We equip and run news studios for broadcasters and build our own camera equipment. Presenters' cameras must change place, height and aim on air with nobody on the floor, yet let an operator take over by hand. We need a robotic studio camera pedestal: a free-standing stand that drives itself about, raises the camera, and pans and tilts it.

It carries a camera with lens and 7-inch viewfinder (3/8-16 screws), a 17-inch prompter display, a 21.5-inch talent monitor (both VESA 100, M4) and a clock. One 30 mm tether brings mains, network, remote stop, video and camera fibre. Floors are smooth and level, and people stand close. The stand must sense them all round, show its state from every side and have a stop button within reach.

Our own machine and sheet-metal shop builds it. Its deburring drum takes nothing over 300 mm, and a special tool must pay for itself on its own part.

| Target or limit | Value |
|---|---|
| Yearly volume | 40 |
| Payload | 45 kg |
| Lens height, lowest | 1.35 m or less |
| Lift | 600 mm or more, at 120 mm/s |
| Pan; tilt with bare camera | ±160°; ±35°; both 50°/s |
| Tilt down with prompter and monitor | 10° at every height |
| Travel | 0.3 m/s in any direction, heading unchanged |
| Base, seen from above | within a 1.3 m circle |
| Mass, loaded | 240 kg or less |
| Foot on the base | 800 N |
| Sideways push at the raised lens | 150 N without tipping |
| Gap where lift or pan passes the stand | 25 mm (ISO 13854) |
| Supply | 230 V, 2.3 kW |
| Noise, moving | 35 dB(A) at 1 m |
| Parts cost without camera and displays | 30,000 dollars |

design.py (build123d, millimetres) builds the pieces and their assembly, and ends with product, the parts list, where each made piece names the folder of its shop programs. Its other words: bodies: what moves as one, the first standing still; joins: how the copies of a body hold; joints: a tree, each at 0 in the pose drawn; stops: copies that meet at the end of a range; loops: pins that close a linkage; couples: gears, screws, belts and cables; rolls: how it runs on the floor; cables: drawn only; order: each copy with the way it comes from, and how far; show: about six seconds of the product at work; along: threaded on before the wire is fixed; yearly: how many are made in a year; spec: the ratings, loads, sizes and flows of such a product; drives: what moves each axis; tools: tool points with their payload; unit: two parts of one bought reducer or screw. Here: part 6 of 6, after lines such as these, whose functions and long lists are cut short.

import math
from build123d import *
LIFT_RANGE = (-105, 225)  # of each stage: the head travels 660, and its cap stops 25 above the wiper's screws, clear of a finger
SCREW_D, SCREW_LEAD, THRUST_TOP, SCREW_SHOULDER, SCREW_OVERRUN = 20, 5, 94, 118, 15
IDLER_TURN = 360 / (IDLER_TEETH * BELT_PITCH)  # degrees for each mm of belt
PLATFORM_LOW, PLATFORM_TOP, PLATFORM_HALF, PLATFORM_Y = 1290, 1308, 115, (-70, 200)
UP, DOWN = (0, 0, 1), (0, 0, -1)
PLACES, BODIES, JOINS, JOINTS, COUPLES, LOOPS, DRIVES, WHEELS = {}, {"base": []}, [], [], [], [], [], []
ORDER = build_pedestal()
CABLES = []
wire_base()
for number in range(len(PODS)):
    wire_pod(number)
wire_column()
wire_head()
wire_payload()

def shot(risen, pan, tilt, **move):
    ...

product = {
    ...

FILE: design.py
    "stops": [{"joint": "lift", "at": LIFT_RANGE[0], "between": ["Nut plate-1", "Lift buffer-1"]}, {"joint": "lift", "at": LIFT_RANGE[1], "between": ["Nut plate-1", "Top buffer-1"]}],
    "couples": COUPLES + [
        {"follows": "lift screw", "drive": "lift", "ratio": -360 / SCREW_LEAD, "between": ["Ball screw-1", "Ball nut-1"], "unit": True},
        {"follows": "lift motor", "drive": "lift screw", "between": ["Lift motor pulley-1", "Screw pulley-1"], "belt": "Lift belt-1"},
        {"follows": "upper stage", "drive": "upper idler 1", "ratio": -1 / IDLER_TURN, "between": ["Belt carrier-1", "Idler pulley-1"], "belt": "Stage belt-1"},
    ],
    "drives": DRIVES + [{"joint": "lift", "by": ["Lift motor-1", "Lift motor shaft-1"], "rated": 3600, "peak": 5000, "speed": 75, "brake": True}],  # at the nut: the head gets half the force, at twice the speed
    "tools": [{"on": "Cradle platform-1", "at": [0, 0, PLATFORM_TOP], "payload_kg": 45}],
    "rolls": {"along": [1, 0, 0], "wheels": WHEELS},  # as the wheels stand; steered, it rolls any way and turns on the spot
    # Rails. 230 V 10 A: tether, Inlet filter (earth stud), Mains switch (two poles, 16 A breaker), then the three supplies. Chassis, side skirts and side covers have earth wires of their own.
    #   48 V 21 A: Motor supply-2, to the three Wheel drives by the loom that rings the base, 1.5 mm2. Each drive draws 7 A at most; all six axes at peak torque and full speed take 850 W, 18 A.
    #   48 V 21 A: Motor supply-1, to the Lift drive (11 A at most) by a plug on the lift box, and through the front chain to the Pan drive and, by the Slip ring, the Head drive (5 A each), 1.5 mm2.
    #     All three axes at their peaks take 950 W, 20 A. The motors' currents below are those in their windings, which the drives step up from the rail.
    #   24 V 10 A: Logic supply, to Motion computer, Safety relay, Floor reader, the drives' logic, all seven brakes, both Control boards and the three Light boards, 5.5 A,
    #     and through the rear chain to the Prompter display, which loops it on to Talent monitor and Clock, 3.2 A, 0.75 mm2: 8.7 A in all.
    # Tether: its network goes to the Motion computer, its remote stop to the Safety relay, its video to the Prompter display and its fibre to the Camera.
    # Bus: from the Motion computer to the Wheel drives and on to the head, and to the Lift drive. Head and lift box take it, with 24 V and the stop lines, by a Data socket each.
    # Steering and wheel motors, 4 A and 10 A peak, with their encoders: the pod's Wheel drive, an orange cable each. Home sensor: an input of that drive.
    # Wheel brakes, 0.3 A each, 15 N m at the wheel: that drive's brake output. Without mains they lift while the Release button is held, from the Release pack.
    # Range sensors (three to a pod, which together see all round) and Light strip: a plug each on the pod's Light board, which hangs on the Wheel drive's inputs, one to a sensor, and outputs.
    # Floor reader: on the network; marks on the floor give it position and heading.
    # Lift motor, 11 A and 15 A peak, with its encoder: Lift drive, orange cable. Its brake and the Screw brake, 0.33 A each: Control board-1.
    # Lift sensor: an input of the Lift drive, which checks its turn count as the nut plate passes. A wrong count or a lost load drops both brakes.
    # Pan motor, 11 A and 16 A peak, its encoder and its brake: Pan drive. Tilt motor, the same, and its encoder: Head drive; its brake, 0.33 A: Control board-2.
    # Bar sensors: analogue inputs of the Head drive. Worked by hand, pan and tilt follow the force on the bars, against the drag that the Drag control sets.
    # Lens: zoom and focus demands from Control board-2 and from the grips. Drag control: Motion computer, through the rear chain.
    # Emergency stop button: each contact is one channel of the Safety relay, in series with the remote stop; they and the Reset button reach it through the lift box's plugs, past the board.
    #   The relay calls a quick stop at once, and 0.3 s later opens both safe torque off lines of every drive and the supply of every brake (J2 of the Control boards, a plug that fits nowhere else).
    "cables": CABLES,
    "order": ORDER,
    "show": [
        {"move": {"roll": 400, "pan": -25}, "seconds": 1.5},
        *[shot(risen, pan=11 * risen - 25, tilt=-3 * risen) for risen in range(1, 6)],
        *[shot(risen, roll=80 * risen, pan=6 * risen, tilt=15 - 6 * risen) for risen in range(4, -1, -1)],
        {"move": {"tilt": 0, "steer 1": 90, "steer 2": 90, "steer 3": 90}, "seconds": 1},
    ],
    "spec": {"grams": 190000, "volts": 230, "watts": 2300, "loads": [{"on": "Pod lid-1", "newtons": 800, "way": list(DOWN)}]},  # mass and power are estimates
}
